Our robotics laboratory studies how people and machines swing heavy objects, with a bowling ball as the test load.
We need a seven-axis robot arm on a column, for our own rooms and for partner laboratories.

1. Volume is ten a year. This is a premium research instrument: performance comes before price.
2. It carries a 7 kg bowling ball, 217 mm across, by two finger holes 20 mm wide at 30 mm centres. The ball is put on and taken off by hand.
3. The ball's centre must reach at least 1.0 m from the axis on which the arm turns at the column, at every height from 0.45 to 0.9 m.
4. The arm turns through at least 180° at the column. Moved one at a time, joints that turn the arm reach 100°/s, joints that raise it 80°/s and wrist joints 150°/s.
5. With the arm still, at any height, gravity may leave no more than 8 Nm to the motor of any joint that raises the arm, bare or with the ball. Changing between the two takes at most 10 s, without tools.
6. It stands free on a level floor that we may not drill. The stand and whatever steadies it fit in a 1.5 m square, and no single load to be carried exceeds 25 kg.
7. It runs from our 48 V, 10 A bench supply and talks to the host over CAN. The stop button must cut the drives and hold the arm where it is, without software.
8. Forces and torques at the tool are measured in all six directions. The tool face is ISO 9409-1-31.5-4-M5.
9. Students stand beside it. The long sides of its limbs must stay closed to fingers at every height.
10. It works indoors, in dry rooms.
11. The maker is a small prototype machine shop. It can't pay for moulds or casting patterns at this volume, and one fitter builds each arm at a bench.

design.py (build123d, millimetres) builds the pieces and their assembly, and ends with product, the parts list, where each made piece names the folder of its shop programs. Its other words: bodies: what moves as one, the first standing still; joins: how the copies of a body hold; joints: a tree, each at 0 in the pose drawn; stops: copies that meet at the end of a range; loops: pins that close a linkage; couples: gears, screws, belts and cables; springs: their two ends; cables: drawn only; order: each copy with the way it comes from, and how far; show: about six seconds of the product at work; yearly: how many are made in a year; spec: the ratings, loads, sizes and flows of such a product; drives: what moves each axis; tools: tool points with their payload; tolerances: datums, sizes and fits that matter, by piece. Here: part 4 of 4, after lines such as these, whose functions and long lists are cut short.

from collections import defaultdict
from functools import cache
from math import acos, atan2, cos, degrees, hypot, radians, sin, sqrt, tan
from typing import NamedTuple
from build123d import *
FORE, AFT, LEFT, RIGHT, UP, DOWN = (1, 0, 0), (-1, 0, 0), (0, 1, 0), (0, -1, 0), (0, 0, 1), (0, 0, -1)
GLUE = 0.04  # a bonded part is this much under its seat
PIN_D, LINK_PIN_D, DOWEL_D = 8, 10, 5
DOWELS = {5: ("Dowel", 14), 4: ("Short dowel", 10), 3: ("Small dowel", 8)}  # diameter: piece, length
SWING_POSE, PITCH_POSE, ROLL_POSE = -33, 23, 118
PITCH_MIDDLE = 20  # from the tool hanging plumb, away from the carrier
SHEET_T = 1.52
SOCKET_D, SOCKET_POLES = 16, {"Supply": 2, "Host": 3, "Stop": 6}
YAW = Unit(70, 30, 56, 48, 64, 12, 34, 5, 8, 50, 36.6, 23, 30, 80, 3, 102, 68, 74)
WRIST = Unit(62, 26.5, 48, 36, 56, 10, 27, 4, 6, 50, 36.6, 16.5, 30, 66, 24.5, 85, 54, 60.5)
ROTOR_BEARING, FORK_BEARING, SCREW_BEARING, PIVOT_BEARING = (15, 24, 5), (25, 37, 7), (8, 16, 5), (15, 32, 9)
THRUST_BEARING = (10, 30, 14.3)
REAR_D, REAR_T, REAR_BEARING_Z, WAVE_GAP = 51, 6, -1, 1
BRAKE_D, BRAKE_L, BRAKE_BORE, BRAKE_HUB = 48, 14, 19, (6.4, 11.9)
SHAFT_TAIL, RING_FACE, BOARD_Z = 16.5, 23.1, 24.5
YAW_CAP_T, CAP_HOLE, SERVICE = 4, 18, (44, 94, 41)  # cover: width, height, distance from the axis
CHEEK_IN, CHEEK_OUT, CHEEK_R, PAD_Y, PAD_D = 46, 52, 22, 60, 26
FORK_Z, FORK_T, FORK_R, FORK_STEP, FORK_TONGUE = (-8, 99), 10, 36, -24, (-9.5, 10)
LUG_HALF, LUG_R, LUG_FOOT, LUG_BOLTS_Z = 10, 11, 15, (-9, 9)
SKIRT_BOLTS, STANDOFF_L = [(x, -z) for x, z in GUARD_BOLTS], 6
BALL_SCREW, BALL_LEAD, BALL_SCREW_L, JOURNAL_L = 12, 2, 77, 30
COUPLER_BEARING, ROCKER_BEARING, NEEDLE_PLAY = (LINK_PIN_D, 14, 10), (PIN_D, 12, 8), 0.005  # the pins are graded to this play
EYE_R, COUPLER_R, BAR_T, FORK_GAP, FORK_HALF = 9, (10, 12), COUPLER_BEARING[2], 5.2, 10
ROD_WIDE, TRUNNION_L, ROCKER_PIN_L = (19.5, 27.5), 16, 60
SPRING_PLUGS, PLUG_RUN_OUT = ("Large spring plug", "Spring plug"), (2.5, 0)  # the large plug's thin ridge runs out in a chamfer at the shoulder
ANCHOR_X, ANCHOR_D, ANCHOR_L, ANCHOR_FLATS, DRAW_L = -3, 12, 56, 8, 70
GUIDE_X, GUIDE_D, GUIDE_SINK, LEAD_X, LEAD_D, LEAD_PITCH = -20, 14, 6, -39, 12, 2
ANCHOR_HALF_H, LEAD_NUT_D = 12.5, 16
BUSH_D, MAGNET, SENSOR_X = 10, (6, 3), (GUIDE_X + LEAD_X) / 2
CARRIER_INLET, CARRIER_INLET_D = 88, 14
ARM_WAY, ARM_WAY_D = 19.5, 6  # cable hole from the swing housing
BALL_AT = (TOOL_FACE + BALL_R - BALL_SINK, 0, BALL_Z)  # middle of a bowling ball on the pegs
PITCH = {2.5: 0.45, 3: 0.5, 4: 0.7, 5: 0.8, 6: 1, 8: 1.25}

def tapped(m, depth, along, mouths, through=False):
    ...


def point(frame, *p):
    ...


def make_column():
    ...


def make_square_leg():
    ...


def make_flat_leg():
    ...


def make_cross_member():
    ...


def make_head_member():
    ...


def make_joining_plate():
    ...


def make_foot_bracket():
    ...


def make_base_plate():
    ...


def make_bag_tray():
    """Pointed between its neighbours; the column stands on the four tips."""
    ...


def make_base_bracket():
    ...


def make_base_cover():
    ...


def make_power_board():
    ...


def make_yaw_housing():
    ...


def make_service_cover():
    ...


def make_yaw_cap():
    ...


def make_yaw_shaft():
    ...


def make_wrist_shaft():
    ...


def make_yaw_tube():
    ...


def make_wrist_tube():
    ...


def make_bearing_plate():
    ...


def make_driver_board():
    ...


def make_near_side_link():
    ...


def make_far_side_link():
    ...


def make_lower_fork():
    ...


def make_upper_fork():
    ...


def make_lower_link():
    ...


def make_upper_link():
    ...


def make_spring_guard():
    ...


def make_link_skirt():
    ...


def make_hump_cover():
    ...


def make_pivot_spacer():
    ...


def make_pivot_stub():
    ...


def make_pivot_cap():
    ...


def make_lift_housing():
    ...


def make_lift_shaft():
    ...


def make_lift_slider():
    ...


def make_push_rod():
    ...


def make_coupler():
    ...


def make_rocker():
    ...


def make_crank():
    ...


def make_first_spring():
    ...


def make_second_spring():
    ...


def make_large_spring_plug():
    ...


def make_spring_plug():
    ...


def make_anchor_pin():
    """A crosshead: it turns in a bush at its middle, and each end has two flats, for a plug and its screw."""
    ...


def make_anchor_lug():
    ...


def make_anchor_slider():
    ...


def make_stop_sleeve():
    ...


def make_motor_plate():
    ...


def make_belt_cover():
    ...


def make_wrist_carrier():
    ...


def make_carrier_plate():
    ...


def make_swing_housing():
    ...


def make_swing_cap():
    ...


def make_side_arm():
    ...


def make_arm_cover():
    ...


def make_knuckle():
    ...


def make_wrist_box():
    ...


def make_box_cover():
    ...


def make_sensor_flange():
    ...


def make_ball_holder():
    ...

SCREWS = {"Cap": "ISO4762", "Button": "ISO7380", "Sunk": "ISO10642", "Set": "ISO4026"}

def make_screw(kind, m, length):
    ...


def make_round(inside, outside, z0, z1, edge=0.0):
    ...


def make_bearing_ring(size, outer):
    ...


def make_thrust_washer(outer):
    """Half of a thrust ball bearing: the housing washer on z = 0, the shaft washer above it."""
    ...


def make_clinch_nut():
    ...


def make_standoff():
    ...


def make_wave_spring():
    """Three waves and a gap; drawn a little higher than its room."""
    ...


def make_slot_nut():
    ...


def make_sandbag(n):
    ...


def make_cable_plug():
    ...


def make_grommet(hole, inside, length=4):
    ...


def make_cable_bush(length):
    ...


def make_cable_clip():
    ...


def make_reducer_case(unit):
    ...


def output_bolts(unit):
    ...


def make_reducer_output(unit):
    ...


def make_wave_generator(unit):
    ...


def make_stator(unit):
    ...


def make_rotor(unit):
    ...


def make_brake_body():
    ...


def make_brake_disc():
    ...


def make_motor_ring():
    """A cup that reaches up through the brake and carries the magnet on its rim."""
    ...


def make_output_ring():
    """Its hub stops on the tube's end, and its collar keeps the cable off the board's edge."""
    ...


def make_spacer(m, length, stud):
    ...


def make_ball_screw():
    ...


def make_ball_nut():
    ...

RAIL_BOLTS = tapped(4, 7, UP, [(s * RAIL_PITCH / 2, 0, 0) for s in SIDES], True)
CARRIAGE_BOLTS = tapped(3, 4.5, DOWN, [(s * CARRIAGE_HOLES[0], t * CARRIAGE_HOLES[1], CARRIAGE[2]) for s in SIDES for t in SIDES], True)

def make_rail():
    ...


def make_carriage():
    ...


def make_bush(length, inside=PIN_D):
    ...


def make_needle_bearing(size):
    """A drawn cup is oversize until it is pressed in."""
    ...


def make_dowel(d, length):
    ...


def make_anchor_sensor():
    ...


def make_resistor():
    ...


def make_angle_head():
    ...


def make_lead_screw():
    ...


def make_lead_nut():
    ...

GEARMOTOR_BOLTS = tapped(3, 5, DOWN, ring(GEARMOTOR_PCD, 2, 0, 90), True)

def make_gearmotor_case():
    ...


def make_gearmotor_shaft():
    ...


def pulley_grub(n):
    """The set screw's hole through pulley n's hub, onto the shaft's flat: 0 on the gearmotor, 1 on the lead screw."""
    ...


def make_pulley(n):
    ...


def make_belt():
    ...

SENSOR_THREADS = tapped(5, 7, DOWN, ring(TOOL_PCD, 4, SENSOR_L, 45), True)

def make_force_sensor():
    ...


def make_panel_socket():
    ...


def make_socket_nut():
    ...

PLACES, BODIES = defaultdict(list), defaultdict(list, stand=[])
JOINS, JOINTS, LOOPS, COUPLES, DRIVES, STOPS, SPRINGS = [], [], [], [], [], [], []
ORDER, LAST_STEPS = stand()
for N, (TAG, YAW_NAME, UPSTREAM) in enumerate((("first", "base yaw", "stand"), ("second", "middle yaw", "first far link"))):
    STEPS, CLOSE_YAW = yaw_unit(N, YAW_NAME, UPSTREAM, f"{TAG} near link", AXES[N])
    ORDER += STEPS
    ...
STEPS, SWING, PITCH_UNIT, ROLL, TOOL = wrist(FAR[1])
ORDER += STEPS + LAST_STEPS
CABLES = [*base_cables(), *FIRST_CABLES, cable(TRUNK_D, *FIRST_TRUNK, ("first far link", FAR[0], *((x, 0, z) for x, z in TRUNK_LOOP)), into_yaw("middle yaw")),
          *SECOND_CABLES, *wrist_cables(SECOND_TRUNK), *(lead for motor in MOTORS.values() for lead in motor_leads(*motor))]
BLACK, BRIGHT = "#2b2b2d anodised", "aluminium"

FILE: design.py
MADE = [
    ("aluminium 6063-T6", BRIGHT, ["Column", "Square leg", "Flat leg", "Cross member", "Head member"]),
    ("aluminium 6061-T6", BRIGHT, ["Joining plate", "Bag tray", "Foot bracket", "Carrier plate", "Bearing plate", "Lift housing", "Sensor flange", "Stop sleeve", "Motor plate"]),
    ("aluminium 6061-T6", BLACK, ["Base bracket", "Yaw housing", "Yaw cap", "Near side link", "Far side link", "Lower fork", "Upper fork", "Lower link", "Upper link", "Pivot cap",
                                  "Wrist carrier", "Swing housing", "Swing cap", "Side arm", "Knuckle", "Wrist box"]),
    ("aluminium 5052-H32", BLACK, ["Base cover", "Spring guard", "Link skirt", "Box cover"]),
    ("aluminium 5052-H32", "#77787a anodised", ["Service cover"]),
    ("aluminium 7075-T6", BRIGHT, ["Yaw shaft", "Wrist shaft", "Lift shaft", "Lift slider", "Push rod", "Anchor lug", "Anchor slider"]),
    ("stainless steel 303", "stainless steel", ["Pivot stub", "Pivot spacer"]),
    ("stainless steel 304", "stainless steel", ["Yaw cable tube", "Wrist cable tube"]),
    ("alloy steel 42CrMo4", "blackened steel", ["Coupler", "Rocker", "Crank", "Anchor pin", *SPRING_PLUGS]),
    ("spring steel", "steel", ["First spring", "Second spring"]),
    ("ABS", "#2b2b2d plastic", ["Hump cover", "Belt cover", "Arm cover"]),
    ("PETG", "#f2762e plastic", ["Ball holder"]),
    ("FR4", "green plastic", ["Driver board", "Power board"]),
    ("mild steel S235", "zinc steel", ["Base plate"]),
]


def threads(*tables):
    return [{"male": False, "d": h.d, "pitch": PITCH[h.d], "from": mouth, "to": tuple(Vector(mouth) + Vector(h.along) * h.depth)} for h in tables for mouth in h.mouths]


def thread(male, d, pitch, z0, z1):
    return {"male": male, "d": d, "pitch": pitch, "from": (0, 0, z0), "to": (0, 0, z1)}


def bought(name, grams, material="steel", finish=None, tapped_holes=(), **more):
    return {"bought": name, "grams": grams, "material": material, "finish": finish or material, **({"threads": threads(*tapped_holes)} if tapped_holes else {}), **more}


def spacer(m, length):
    entry = bought(f"hex spacer M{m:g}x{length:g}, male and female", 1.5, "brass", None, [tapped(m, 5.5, DOWN, [(0, 0, length)])])
    entry["threads"].append(thread(True, m, PITCH[m], 0, -6))
    return entry


YAW_GEAR, WRIST_GEAR = "strain wave reducer size 20, 80:1, flat unit with crossed-roller bearing and lip seal", "strain wave reducer size 17, 100:1, flat unit with crossed-roller bearing and lip seal"
LARGE_MOTOR, SMALL_MOTOR = "frameless brushless motor 50x14, 48 V 200 W, 0.54 Nm, 1.75 Nm peak", "frameless brushless motor 50x8, 48 V 150 W, 0.3 Nm, 0.96 Nm peak"
# Through the gears a brake gives 48 Nm at a yaw, 35 Nm at a lift and 30 Nm at the wrist: over the load, under the peak rating
BRAKE, WRIST_BRAKE = (f"power-off brake 48x14, 24 V 5 W, {torque} Nm, hub bored 14 H7" for torque in (0.6, 0.3))
GUIDE, THRUST = "wide miniature linear guide size 12, rail tapped from below", "double-row angular contact bearing 3200 2RS, 10x30x14.3"
BALL_UNIT, LEAD_UNIT = "ball screw 12x2 with flanged nut, end machined", "lead screw Tr12x2 with flanged bronze nut, ends machined"
GEARMOTOR_UNIT, LINK_ENCODER = "brushless geared motor 22 mm, 48 V 12 W, 60 rpm, 1.1 Nm, with built-in driver and analogue input", "absolute magnetic encoder head for a two-track nonius ring, 3.3 V, 17 bit, SPI"
PIVOT_UNIT, GRADED_PIN = "full-complement ball bearing 6002 MAX 2RS, 15x32x9, 4 kN static", "hardened ground pin ISO 8734 {} m6 x {}"
BOUGHT = {
    **{f"Sandbag {c}": bought("sandbag 50 lb in black polythene", 22700, "sand", "#38383c plastic") for c in "ABCD"},
    "Slot nut": bought("slot nut M8 for 8 mm slots", 11, finish="zinc steel", tapped_holes=[tapped(8, 7.5, DOWN, [(0, 0, -2.5)])]),
    "Yaw reducer case": bought(YAW_GEAR, 370), "Yaw flexspline": bought(YAW_GEAR, 190, tapped_holes=[output_bolts(YAW)]), "Yaw wave generator": bought(YAW_GEAR, 90),
    "Wrist reducer case": bought(WRIST_GEAR, 270), "Wrist flexspline": bought(WRIST_GEAR, 130, tapped_holes=[output_bolts(WRIST)]), "Wrist wave generator": bought(WRIST_GEAR, 60),
    "Large stator": bought(LARGE_MOTOR, 105, finish="copper"), "Large rotor": bought(LARGE_MOTOR, 40), "Small stator": bought(SMALL_MOTOR, 62, finish="copper"), "Small rotor": bought(SMALL_MOTOR, 24),
    **{f"{size} {part}": bought(name, grams, finish="blackened steel") for size, name in (("Brake", BRAKE), ("Wrist brake", WRIST_BRAKE)) for part, grams in (("body", 118), ("disc", 10))},
    "Motor encoder ring": bought("ring magnet 37 mm, 20 poles, on a steel hub bored 14 H7", 13, finish="blackened steel"), "Output encoder ring": bought("nonius magnet disc 30 mm, 32 and 31 pole pairs, on a hub bored 9.3 H7", 7, finish="blackened steel"),
    "Link encoder ring": bought("two-track nonius magnet ring 42 mm, 32 and 31 pole pairs", 14, finish="blackened steel"), "Link encoder head": bought(LINK_ENCODER, 2, "plastic", "black plastic"),
    **{f"{name} bearing {part} ring": {"bought": f"BEARING {number}"} for name, number in (("Rotor", 6802), ("Fork", 6805)) for part in ("outer", "inner")},
    "Pivot bearing outer ring": bought(PIVOT_UNIT, 23), "Pivot bearing inner ring": bought(PIVOT_UNIT, 10),
    "Wave spring": bought("bearing preload wave spring for a 24 mm bore, 40 N", 0.3, "spring steel", "steel", flexible=True),
    **{f"Screw bearing {part} ring": bought("thrust ball bearing F8-16M, 8x16x5", 2) for part in ("outer", "inner")},
    "Thrust bearing outer ring": bought(THRUST, 36), "Thrust bearing inner ring": bought(THRUST, 14),
    "Ball screw": bought(BALL_UNIT, 78, tapped_holes=[tapped(5, 12, DOWN, [(0, 0, JOURNAL_L)])]), "Ball nut": bought(BALL_UNIT, 52),
    "Guide rail": bought(GUIDE, 105, tapped_holes=[RAIL_BOLTS]), "Guide carriage": bought(GUIDE, 71, tapped_holes=[CARRIAGE_BOLTS]),
    "Short bush": bought("wrapped plain bush 8x10x5", 1, "bronze"), "Anchor bush": bought("wrapped plain bush 12x14x20, PTFE lined", 6, "bronze"), "Guide bush": bought("wrapped plain bush 14x16x25", 8, "bronze"),
    "Coupler bearing": bought("full-complement drawn-cup needle roller bearing HN1010, 10x14x10", 4.6), "Rocker bearing": bought("full-complement drawn-cup needle roller bearing HN0808, 8x12x8", 3),
    "Trunnion pin": bought(GRADED_PIN.format(PIN_D, TRUNNION_L), 6), "Link pin": bought(GRADED_PIN.format(LINK_PIN_D, 2 * FORK_HALF), 12), "Rocker pin": bought(GRADED_PIN.format(PIN_D, ROCKER_PIN_L), 24),
    "Draw screw": {**bought(f"socket head screw M5x{DRAW_L} 12.9, threaded to the head", 11, finish="blackened steel"), "threads": [thread(True, 5, PITCH[5], 0, -DRAW_L)]},
    "Anchor magnet": {"bought": "MAGNET 6x3"}, "Anchor sensor": bought("absolute linear magnetic position sensor, 35 mm range, 5 V, analogue", 12, "plastic", "black plastic"),
    "Braking resistor": bought("thick-film resistor TO-247, 10 ohm 100 W, insulated back", 4, "plastic", "black plastic"),
    **{piece: {"bought": f"ISO2338 {d}x{length}"} for d, (piece, length) in DOWELS.items()}, "Guide rod": bought("hardened ground shaft 14 h6 x 118", 143),
    "Lead screw": {**bought(LEAD_UNIT, 90), "threads": [thread(True, LEAD_D, LEAD_PITCH, FORK_Z[0] + 2, FORK_Z[1] - 2)]},
    "Lead nut": {**bought(LEAD_UNIT, 19, "bronze"), "threads": [thread(False, LEAD_D, LEAD_PITCH, -ANCHOR_HALF_H, ANCHOR_HALF_H + 3)]},
    "Gearmotor case": bought(GEARMOTOR_UNIT, 105, finish="blackened steel", tapped_holes=[GEARMOTOR_BOLTS]), "Gearmotor shaft": bought(GEARMOTOR_UNIT, 3),
    "Motor pulley": bought("timing pulley 3 mm pitch, 20 teeth, for a 9 mm belt, D-bore 6", 12, "aluminium", tapped_holes=[pulley_grub(0)]),
    "Screw pulley": bought("timing pulley 3 mm pitch, 30 teeth, for a 9 mm belt, D-bore 8", 25, "aluminium", tapped_holes=[pulley_grub(1)]),
    "Belt": bought("timing belt 3GT, 3 mm pitch, 132 x 9", 3, "rubber", "black rubber"),
    "Force sensor": bought("six-axis force and torque sensor 50 mm, 9 to 60 V 1 W, CAN, 500 N, 20 Nm", 110, "aluminium", tapped_holes=[SENSOR_THREADS]),
    "Board spacer": bought("plain spacer 2.7x4x4.5", 0.3, "brass"), "Power board spacer": spacer(3, 8),
    **{f"{kind} socket": {**bought(f"circular panel socket M16, {poles} poles, 60 V 10 A", 16, "brass", "chrome"),
                          "threads": [thread(True, SOCKET_D, 1, SHEET_T, -8), thread(True, SOCKET_D - 2, 1, SHEET_T + 2, SHEET_T + 10)]} for kind, poles in SOCKET_POLES.items()},
    **{f"{kind} plug": {**bought(f"circular cable plug M16, {poles} poles, 60 V 10 A, keyed, with cord grip", 22, "brass", "chrome"),
                        "threads": [thread(False, SOCKET_D - 2, 1, 4, SHEET_T + 10)]} for kind, poles in SOCKET_POLES.items()},
    "Clinch nut": {**bought("self-clinching nut M3 for 1.5 mm sheet", 0.4, finish="zinc steel"), "threads": [thread(False, 3, PITCH[3], 0.1, SHEET_T + 2)]},
    "Clinch standoff": {**bought("self-clinching standoff M3x6 for 1.5 mm sheet", 0.4, finish="zinc steel"), "threads": [thread(False, 3, PITCH[3], 0, STANDOFF_L)]},
    **{f"{kind} grommet": bought(f"push-in grommet for a {d} mm hole", 1, "rubber", "black rubber") for kind, d in (("Cap", CAP_HOLE), ("Carrier", CARRIER_INLET_D), ("Arm", ARM_WAY_D))},
    **{f"{kind} cable bush": bought(f"nylon bush 9.5x12x{length}", 0.4, "PA6", "black plastic") for kind, length in (("Long", 8), ("Short", 4.5))},
    "Cable clip": bought("self-adhesive cable clip for 5 mm", 1, "PA6", "black plastic"),
    "Socket nut": {**bought("panel nut M16x1", 3, "brass", "chrome"), "threads": [thread(False, SOCKET_D, 1, 0, -3)]},
    **{name: {"bought": f"{SCREWS[name.split()[0]]} {name.split()[2]}", "finish": "blackened steel"} for name in PLACES if " screw M" in name},
}


def copies(name, shape):
    return [at * shape for at in PLACES[name]]


if __name__ == "__main__":
    assembly = Compound(children=[
        *copies("Column", make_column()),  # Column
        *copies("Square leg", make_square_leg()),  # Square leg
        *copies("Foot bracket", make_foot_bracket()),  # Foot bracket
        *copies("Flat leg", make_flat_leg()),  # Flat leg
        *copies("Cross member", make_cross_member()),  # Cross member
        *copies("Joining plate", make_joining_plate()),  # Joining plate
        *copies("Base bracket", make_base_bracket()),  # Base bracket
        *copies("Base plate", make_base_plate()),  # Base plate
        *copies("Bag tray", make_bag_tray()),  # Bag tray
        *copies("Power board", make_power_board()),  # Power board
        *copies("Base cover", make_base_cover()),  # Base cover
        *copies("Head member", make_head_member()),  # Head member
        *copies("Yaw housing", make_yaw_housing()),  # Yaw housing
        *copies("Yaw shaft", make_yaw_shaft()),  # Yaw shaft
        *copies("Bearing plate", make_bearing_plate()),  # Bearing plate
        *copies("Driver board", make_driver_board()),  # Driver board
        *copies("Yaw cable tube", make_yaw_tube()),  # Yaw cable tube
        *copies("Yaw cap", make_yaw_cap()),  # Yaw cap
        *copies("Service cover", make_service_cover()),  # Service cover
        *copies("Near side link", make_near_side_link()),  # Near side link
        *copies("Lower fork", make_lower_fork()),  # Lower fork
        *copies("Far side link", make_far_side_link()),  # Far side link
        *copies("Anchor lug", make_anchor_lug()),  # Anchor lug
        *copies("Anchor pin", make_anchor_pin()),  # Anchor pin
        *copies("Lower link", make_lower_link()),  # Lower link
        *copies("Upper link", make_upper_link()),  # Upper link
        *copies("Anchor slider", make_anchor_slider()),  # Anchor slider
        *copies("Upper fork", make_upper_fork()),  # Upper fork
        *copies("Stop sleeve", make_stop_sleeve()),  # Stop sleeve
        *copies("Belt cover", make_belt_cover()),  # Belt cover
        *copies("Lift housing", make_lift_housing()),  # Lift housing
        *copies("Lift shaft", make_lift_shaft()),  # Lift shaft
        *copies("Lift slider", make_lift_slider()),  # Lift slider
        *copies("Push rod", make_push_rod()),  # Push rod
        *copies("Coupler", make_coupler()),  # Coupler
        *copies("Rocker", make_rocker()),  # Rocker
        *copies("Crank", make_crank()),  # Crank
        *copies("Pivot cap", make_pivot_cap()),  # Pivot cap
        *copies("Pivot spacer", make_pivot_spacer()),  # Pivot spacer
        *copies("Pivot stub", make_pivot_stub()),  # Pivot stub
        *copies("First spring", make_first_spring()),  # First spring
        *copies("Spring guard", make_spring_guard()),  # Spring guard
        *copies("Hump cover", make_hump_cover()),  # Hump cover
        *copies("Second spring", make_second_spring()),  # Second spring
        *copies("Swing housing", make_swing_housing()),  # Swing housing
        *copies("Wrist shaft", make_wrist_shaft()),  # Wrist shaft
        *copies("Wrist cable tube", make_wrist_tube()),  # Wrist cable tube
        *copies("Swing cap", make_swing_cap()),  # Swing cap
        *copies("Carrier plate", make_carrier_plate()),  # Carrier plate
        *copies("Side arm", make_side_arm()),  # Side arm
        *copies("Knuckle", make_knuckle()),  # Knuckle
        *copies("Wrist box", make_wrist_box()),  # Wrist box
        *copies("Box cover", make_box_cover()),  # Box cover
        *copies("Wrist carrier", make_wrist_carrier()),  # Wrist carrier
        *copies("Arm cover", make_arm_cover()),  # Arm cover
        *copies("Sensor flange", make_sensor_flange()),  # Sensor flange
        *copies("Ball holder", make_ball_holder()),  # Ball holder
        *copies("Large spring plug", make_large_spring_plug()),  # Large spring plug
        *copies("Spring plug", make_spring_plug()),  # Spring plug
        *copies("Motor plate", make_motor_plate()),  # Motor plate
        *copies("Link skirt", make_link_skirt()),  # Link skirt
        *copies("Slot nut", make_slot_nut()),  # Slot nut
        *copies("Sandbag A", make_sandbag(0)),  # Sandbag A
        *copies("Sandbag B", make_sandbag(1)),  # Sandbag B
        *copies("Sandbag C", make_sandbag(2)),  # Sandbag C
        *copies("Sandbag D", make_sandbag(3)),  # Sandbag D
        *copies("Power board spacer", make_spacer(3, 8, 6)),  # Power board spacer
        *copies("Braking resistor", make_resistor()),  # Braking resistor
        *copies("Supply socket", make_panel_socket()),  # Supply socket
        *copies("Host socket", make_panel_socket()),  # Host socket
        *copies("Stop socket", make_panel_socket()),  # Stop socket
        *copies("Socket nut", make_socket_nut()),  # Socket nut
        *copies("Supply plug", make_cable_plug()),  # Supply plug
        *copies("Host plug", make_cable_plug()),  # Host plug
        *copies("Stop plug", make_cable_plug()),  # Stop plug
        *copies("Rotor bearing outer ring", make_bearing_ring(ROTOR_BEARING, True)),  # Rotor bearing outer ring
        *copies("Rotor bearing inner ring", make_bearing_ring(ROTOR_BEARING, False)),  # Rotor bearing inner ring
        *copies("Large stator", make_stator(YAW)),  # Large stator
        *copies("Large rotor", make_rotor(YAW)),  # Large rotor
        *copies("Brake body", make_brake_body()),  # Brake body
        *copies("Brake disc", make_brake_disc()),  # Brake disc
        *copies("Wrist brake body", make_brake_body()),  # Wrist brake body
        *copies("Wrist brake disc", make_brake_disc()),  # Wrist brake disc
        *copies("Wave spring", make_wave_spring()),  # Wave spring
        *copies("Board spacer", make_round(2.7, 4, REAR_T + BRAKE_L, BOARD_Z)),  # Board spacer
        *copies("Motor encoder ring", make_motor_ring()),  # Motor encoder ring
        *copies("Yaw reducer case", make_reducer_case(YAW)),  # Yaw reducer case
        *copies("Yaw flexspline", make_reducer_output(YAW)),  # Yaw flexspline
        *copies("Yaw wave generator", make_wave_generator(YAW)),  # Yaw wave generator
        *copies("Output encoder ring", make_output_ring()),  # Output encoder ring
        *copies("Cap grommet", make_grommet(CAP_HOLE, 13, 13.5)),  # Cap grommet
        *copies("Dowel", make_dowel(5, DOWELS[5][1])),  # Dowel
        *copies("Short dowel", make_dowel(4, DOWELS[4][1])),  # Short dowel
        *copies("Small dowel", make_dowel(3, DOWELS[3][1])),  # Small dowel
        *copies("Lead screw", make_lead_screw()),  # Lead screw
        *copies("Lead nut", make_lead_nut()),  # Lead nut
        *copies("Guide rod", make_dowel(GUIDE_D, FORK_Z[1] - FORK_Z[0] + 2 * GUIDE_SINK - 1)),  # Guide rod
        *copies("Short bush", make_bush(FORK_T - SCREW_BEARING[2])),  # Short bush
        *copies("Screw bearing outer ring", make_thrust_washer(True)),  # Screw bearing outer ring
        *copies("Screw bearing inner ring", make_thrust_washer(False)),  # Screw bearing inner ring
        *copies("Guide bush", make_bush(2 * ANCHOR_HALF_H, GUIDE_D)),  # Guide bush
        *copies("Anchor bush", make_bush(2 * LUG_HALF, ANCHOR_D)),  # Anchor bush
        *copies("Anchor magnet", make_round(0, MAGNET[0], 0, MAGNET[1], 0.2)),  # Anchor magnet
        *copies("Anchor sensor", make_anchor_sensor()),  # Anchor sensor
        *copies("Draw screw", make_screw("Cap", 5, DRAW_L)),  # Draw screw
        *copies("Gearmotor case", make_gearmotor_case()),  # Gearmotor case
        *copies("Gearmotor shaft", make_gearmotor_shaft()),  # Gearmotor shaft
        *copies("Motor pulley", make_pulley(0)),  # Motor pulley
        *copies("Screw pulley", make_pulley(1)),  # Screw pulley
        *copies("Belt", make_belt()),  # Belt
        *copies("Fork bearing outer ring", make_bearing_ring(FORK_BEARING, True)),  # Fork bearing outer ring
        *copies("Fork bearing inner ring", make_bearing_ring(FORK_BEARING, False)),  # Fork bearing inner ring
        *copies("Ball screw", make_ball_screw()),  # Ball screw
        *copies("Ball nut", make_ball_nut()),  # Ball nut
        *copies("Thrust bearing outer ring", make_bearing_ring(THRUST_BEARING, True)),  # Thrust bearing outer ring
        *copies("Thrust bearing inner ring", make_bearing_ring(THRUST_BEARING, False)),  # Thrust bearing inner ring
        *copies("Trunnion pin", make_dowel(PIN_D, TRUNNION_L)),  # Trunnion pin
        *copies("Coupler bearing", make_needle_bearing(COUPLER_BEARING)),  # Coupler bearing
        *copies("Rocker bearing", make_needle_bearing(ROCKER_BEARING)),  # Rocker bearing
        *copies("Link pin", make_dowel(LINK_PIN_D, 2 * FORK_HALF)),  # Link pin
        *copies("Guide rail", make_rail()),  # Guide rail
        *copies("Guide carriage", make_carriage()),  # Guide carriage
        *copies("Rocker pin", make_dowel(PIN_D, ROCKER_PIN_L)),  # Rocker pin
        *copies("Pivot bearing outer ring", make_bearing_ring(PIVOT_BEARING, True)),  # Pivot bearing outer ring
        *copies("Pivot bearing inner ring", make_bearing_ring(PIVOT_BEARING, False)),  # Pivot bearing inner ring
        *copies("Clinch nut", make_clinch_nut()),  # Clinch nut
        *copies("Clinch standoff", make_standoff()),  # Clinch standoff
        *copies("Cable clip", make_cable_clip()),  # Cable clip

        *copies("Long cable bush", make_cable_bush(8)),  # Long cable bush
        *copies("Link encoder ring", make_round(PAD_D + GLUE, 42, 0, 5)),  # Link encoder ring
        *copies("Link encoder head", make_angle_head()),  # Link encoder head
        *copies("Small stator", make_stator(WRIST)),  # Small stator
        *copies("Small rotor", make_rotor(WRIST)),  # Small rotor
        *copies("Wrist reducer case", make_reducer_case(WRIST)),  # Wrist reducer case
        *copies("Wrist flexspline", make_reducer_output(WRIST)),  # Wrist flexspline
        *copies("Wrist wave generator", make_wave_generator(WRIST)),  # Wrist wave generator
        *copies("Short cable bush", make_cable_bush(4.5)),  # Short cable bush
        *copies("Arm grommet", make_grommet(ARM_WAY_D, 3.6, 5)),  # Arm grommet
        *copies("Carrier grommet", make_grommet(CARRIER_INLET_D, 11)),  # Carrier grommet
        *copies("Force sensor", make_force_sensor()),  # Force sensor
        *copies("Button screw M2.5x6", make_screw("Button", 2.5, 6)),  # Button screw M2.5x6
        *copies("Button screw M3x6", make_screw("Button", 3, 6)),  # Button screw M3x6
        *copies("Button screw M3x8", make_screw("Button", 3, 8)),  # Button screw M3x8
        *copies("Button screw M3x10", make_screw("Button", 3, 10)),  # Button screw M3x10
        *copies("Button screw M3x12", make_screw("Button", 3, 12)),  # Button screw M3x12
        *copies("Button screw M4x10", make_screw("Button", 4, 10)),  # Button screw M4x10
        *copies("Button screw M5x16", make_screw("Button", 5, 16)),  # Button screw M5x16
        *copies("Button screw M8x16", make_screw("Button", 8, 16)),  # Button screw M8x16
        *copies("Button screw M8x20", make_screw("Button", 8, 20)),  # Button screw M8x20
        *copies("Button screw M8x22", make_screw("Button", 8, 22)),  # Button screw M8x22
        *copies("Cap screw M2.5x25", make_screw("Cap", 2.5, 25)),  # Cap screw M2.5x25
        *copies("Cap screw M3x10", make_screw("Cap", 3, 10)),  # Cap screw M3x10
        *copies("Cap screw M3x12", make_screw("Cap", 3, 12)),  # Cap screw M3x12
        *copies("Cap screw M3x25", make_screw("Cap", 3, 25)),  # Cap screw M3x25
        *copies("Cap screw M3x30", make_screw("Cap", 3, 30)),  # Cap screw M3x30
        *copies("Cap screw M4x12", make_screw("Cap", 4, 12)),  # Cap screw M4x12
        *copies("Cap screw M5x10", make_screw("Cap", 5, 10)),  # Cap screw M5x10
        *copies("Cap screw M5x16", make_screw("Cap", 5, 16)),  # Cap screw M5x16
        *copies("Cap screw M5x20", make_screw("Cap", 5, 20)),  # Cap screw M5x20
        *copies("Cap screw M5x25", make_screw("Cap", 5, 25)),  # Cap screw M5x25
        *copies("Cap screw M8x90", make_screw("Cap", 8, 90)),  # Cap screw M8x90
        *copies("Set screw M3x5", make_screw("Set", 3, 5)),  # Set screw M3x5
        *copies("Sunk screw M3x8", make_screw("Sunk", 3, 8)),  # Sunk screw M3x8
        *copies("Sunk screw M3x10", make_screw("Sunk", 3, 10)),  # Sunk screw M3x10
        *copies("Sunk screw M4x12", make_screw("Sunk", 4, 12)),  # Sunk screw M4x12
        *copies("Sunk screw M4x16", make_screw("Sunk", 4, 16)),  # Sunk screw M4x16
        *copies("Sunk screw M5x10", make_screw("Sunk", 5, 10)),  # Sunk screw M5x10
        *copies("Sunk screw M5x16", make_screw("Sunk", 5, 16)),  # Sunk screw M5x16
        *copies("Sunk screw M8x16", make_screw("Sunk", 8, 16)),  # Sunk screw M8x16
        *copies("Sunk screw M8x25", make_screw("Sunk", 8, 25)),  # Sunk screw M8x25
    ])

BALANCED = {"first balance": 2.5, "second balance": 2.5}
product = {
    "name": "Seven-axis spring-balanced arm on a column",
    "yearly": 10,
    "pieces": {**{name: {"folder": name.lower().replace(" ", "_"), "material": material, "finish": finish} for material, finish, names in MADE for name in names}, **BOUGHT},
    "bodies": BODIES,
    # "glue" is retaining compound in round seats, epoxy under the link encoders and anchor magnets, and tape under the clips. Every screw on the arm gets medium thread-locker, which no join here names
    "joins": JOINS,
    "joints": sorted(JOINTS, key=lambda j: list(BODIES).index(j["moves"])),
    "loops": LOOPS,
    "couples": COUPLES,
    "stops": STOPS,
    "springs": SPRINGS,
    # Dowel holes are drilled and reamed with the two pieces screwed together, which then stay a pair
    "tolerances": {"together": [["Base bracket", "Yaw housing"], ["Far side link", "Yaw housing"], ["Far side link", "Wrist carrier"], ["Far side link", "Crank"], ["Near side link", "Lower fork"],
                                ["Near side link", "Upper fork"], ["Upper link", "Lift housing"], ["Wrist carrier", "Carrier plate"], ["Swing housing", "Side arm"]]},
    # A lift's ratings are what its motor adds to the springs. An adjuster is run with its link near level, where the springs pull least along its screw.
    "drives": DRIVES,
    "tools": [{"on": "Ball holder-1", "at": point(TOOL, *BALL_AT), "payload_kg": 7}],
    # Rails, all from the bench supply's 48 V 10 A, by the two-pole socket and the power board's 10 A fuse:
    #   DRIVE 48 V 10 A, on 0.75 mm2 cores, through a transistor switch that ramps up in 16 ms: the seven bridges. A chopper puts the braking resistor across it from 54 V.
    #   LOGIC 48 V, behind a 1 A fuse: each driver board's 5 V and 3.3 V, the encoders and the force sensor.
    #   RUN 48 V, behind a 1 A fuse and two force-guided relays in series: each board's 12 V for the gates, the seven brake coils, and the gate of the DRIVE switch.
    # Stop button and reset button: six-pole socket. Each of the stop's two contacts feeds one relay, so it takes away RUN: gates, brakes and DRIVE all drop without software.
    #   The relays hold themselves, and pull in again only on reset and only if both have let go. Host: three-pole socket, CAN.
    # Trunk (DRIVE on one plug; LOGIC, RUN and CAN on another), through the hollow shafts: power board, base yaw, middle yaw. The lead out of each yaw board is a crimped Y, whose short leg feeds the lift board.
    # Wrist: DRIVE goes on by the trunk to the swing, pitch and roll boards. The bus comes by the outer cable from the second lift board to the pitch board, and by a Y lead to swing and roll.
    # CAN has 120 ohms on the power board and, by a solder bridge, on the roll board.
    # Seven motors: each on its own board's bridge (10 A peak), by a six-pole plug with two poles a phase. Seven brakes: that board's pulsed output, by a two-pole plug.
    # Motor and output encoders: two chips under each board. Link encoders: the lift board's encoder socket. Force sensor: LOGIC and CAN from the roll board, through the roll shaft.
    # Adjuster motors: own drivers, on the lift board's adjuster socket (DRIVE behind a 1 A fuse, and CAN); each reads its anchor's position sensor.
    # Every lead ends in a keyed side-entry plug, whose crimped contacts are pushed in after threading. A board's cores are drawn as one flat tail a plug
    "cables": CABLES,
    "spec": {"grams": 146700, "volts": 48, "watts": 480},
    "order": ORDER,
    "show": [
        {"move": {"base yaw": 60, "first lift": -25, "middle yaw": 50, "second lift": -55, "wrist swing": -SWING_POSE, "wrist pitch": -PITCH_POSE - PITCH_MIDDLE, "tool roll": -30, **BALANCED}, "seconds": 2},
        {"move": {"tool roll": -200, **BALANCED}, "seconds": 1},
        {"move": {"base yaw": 130, "first lift": -45, "middle yaw": 110, "second lift": -5, "wrist swing": 80, "wrist pitch": 30, "tool roll": -40, **BALANCED}, "seconds": 2},
        {"move": dict.fromkeys([d["joint"] for d in DRIVES], 0), "seconds": 2},
    ],
}
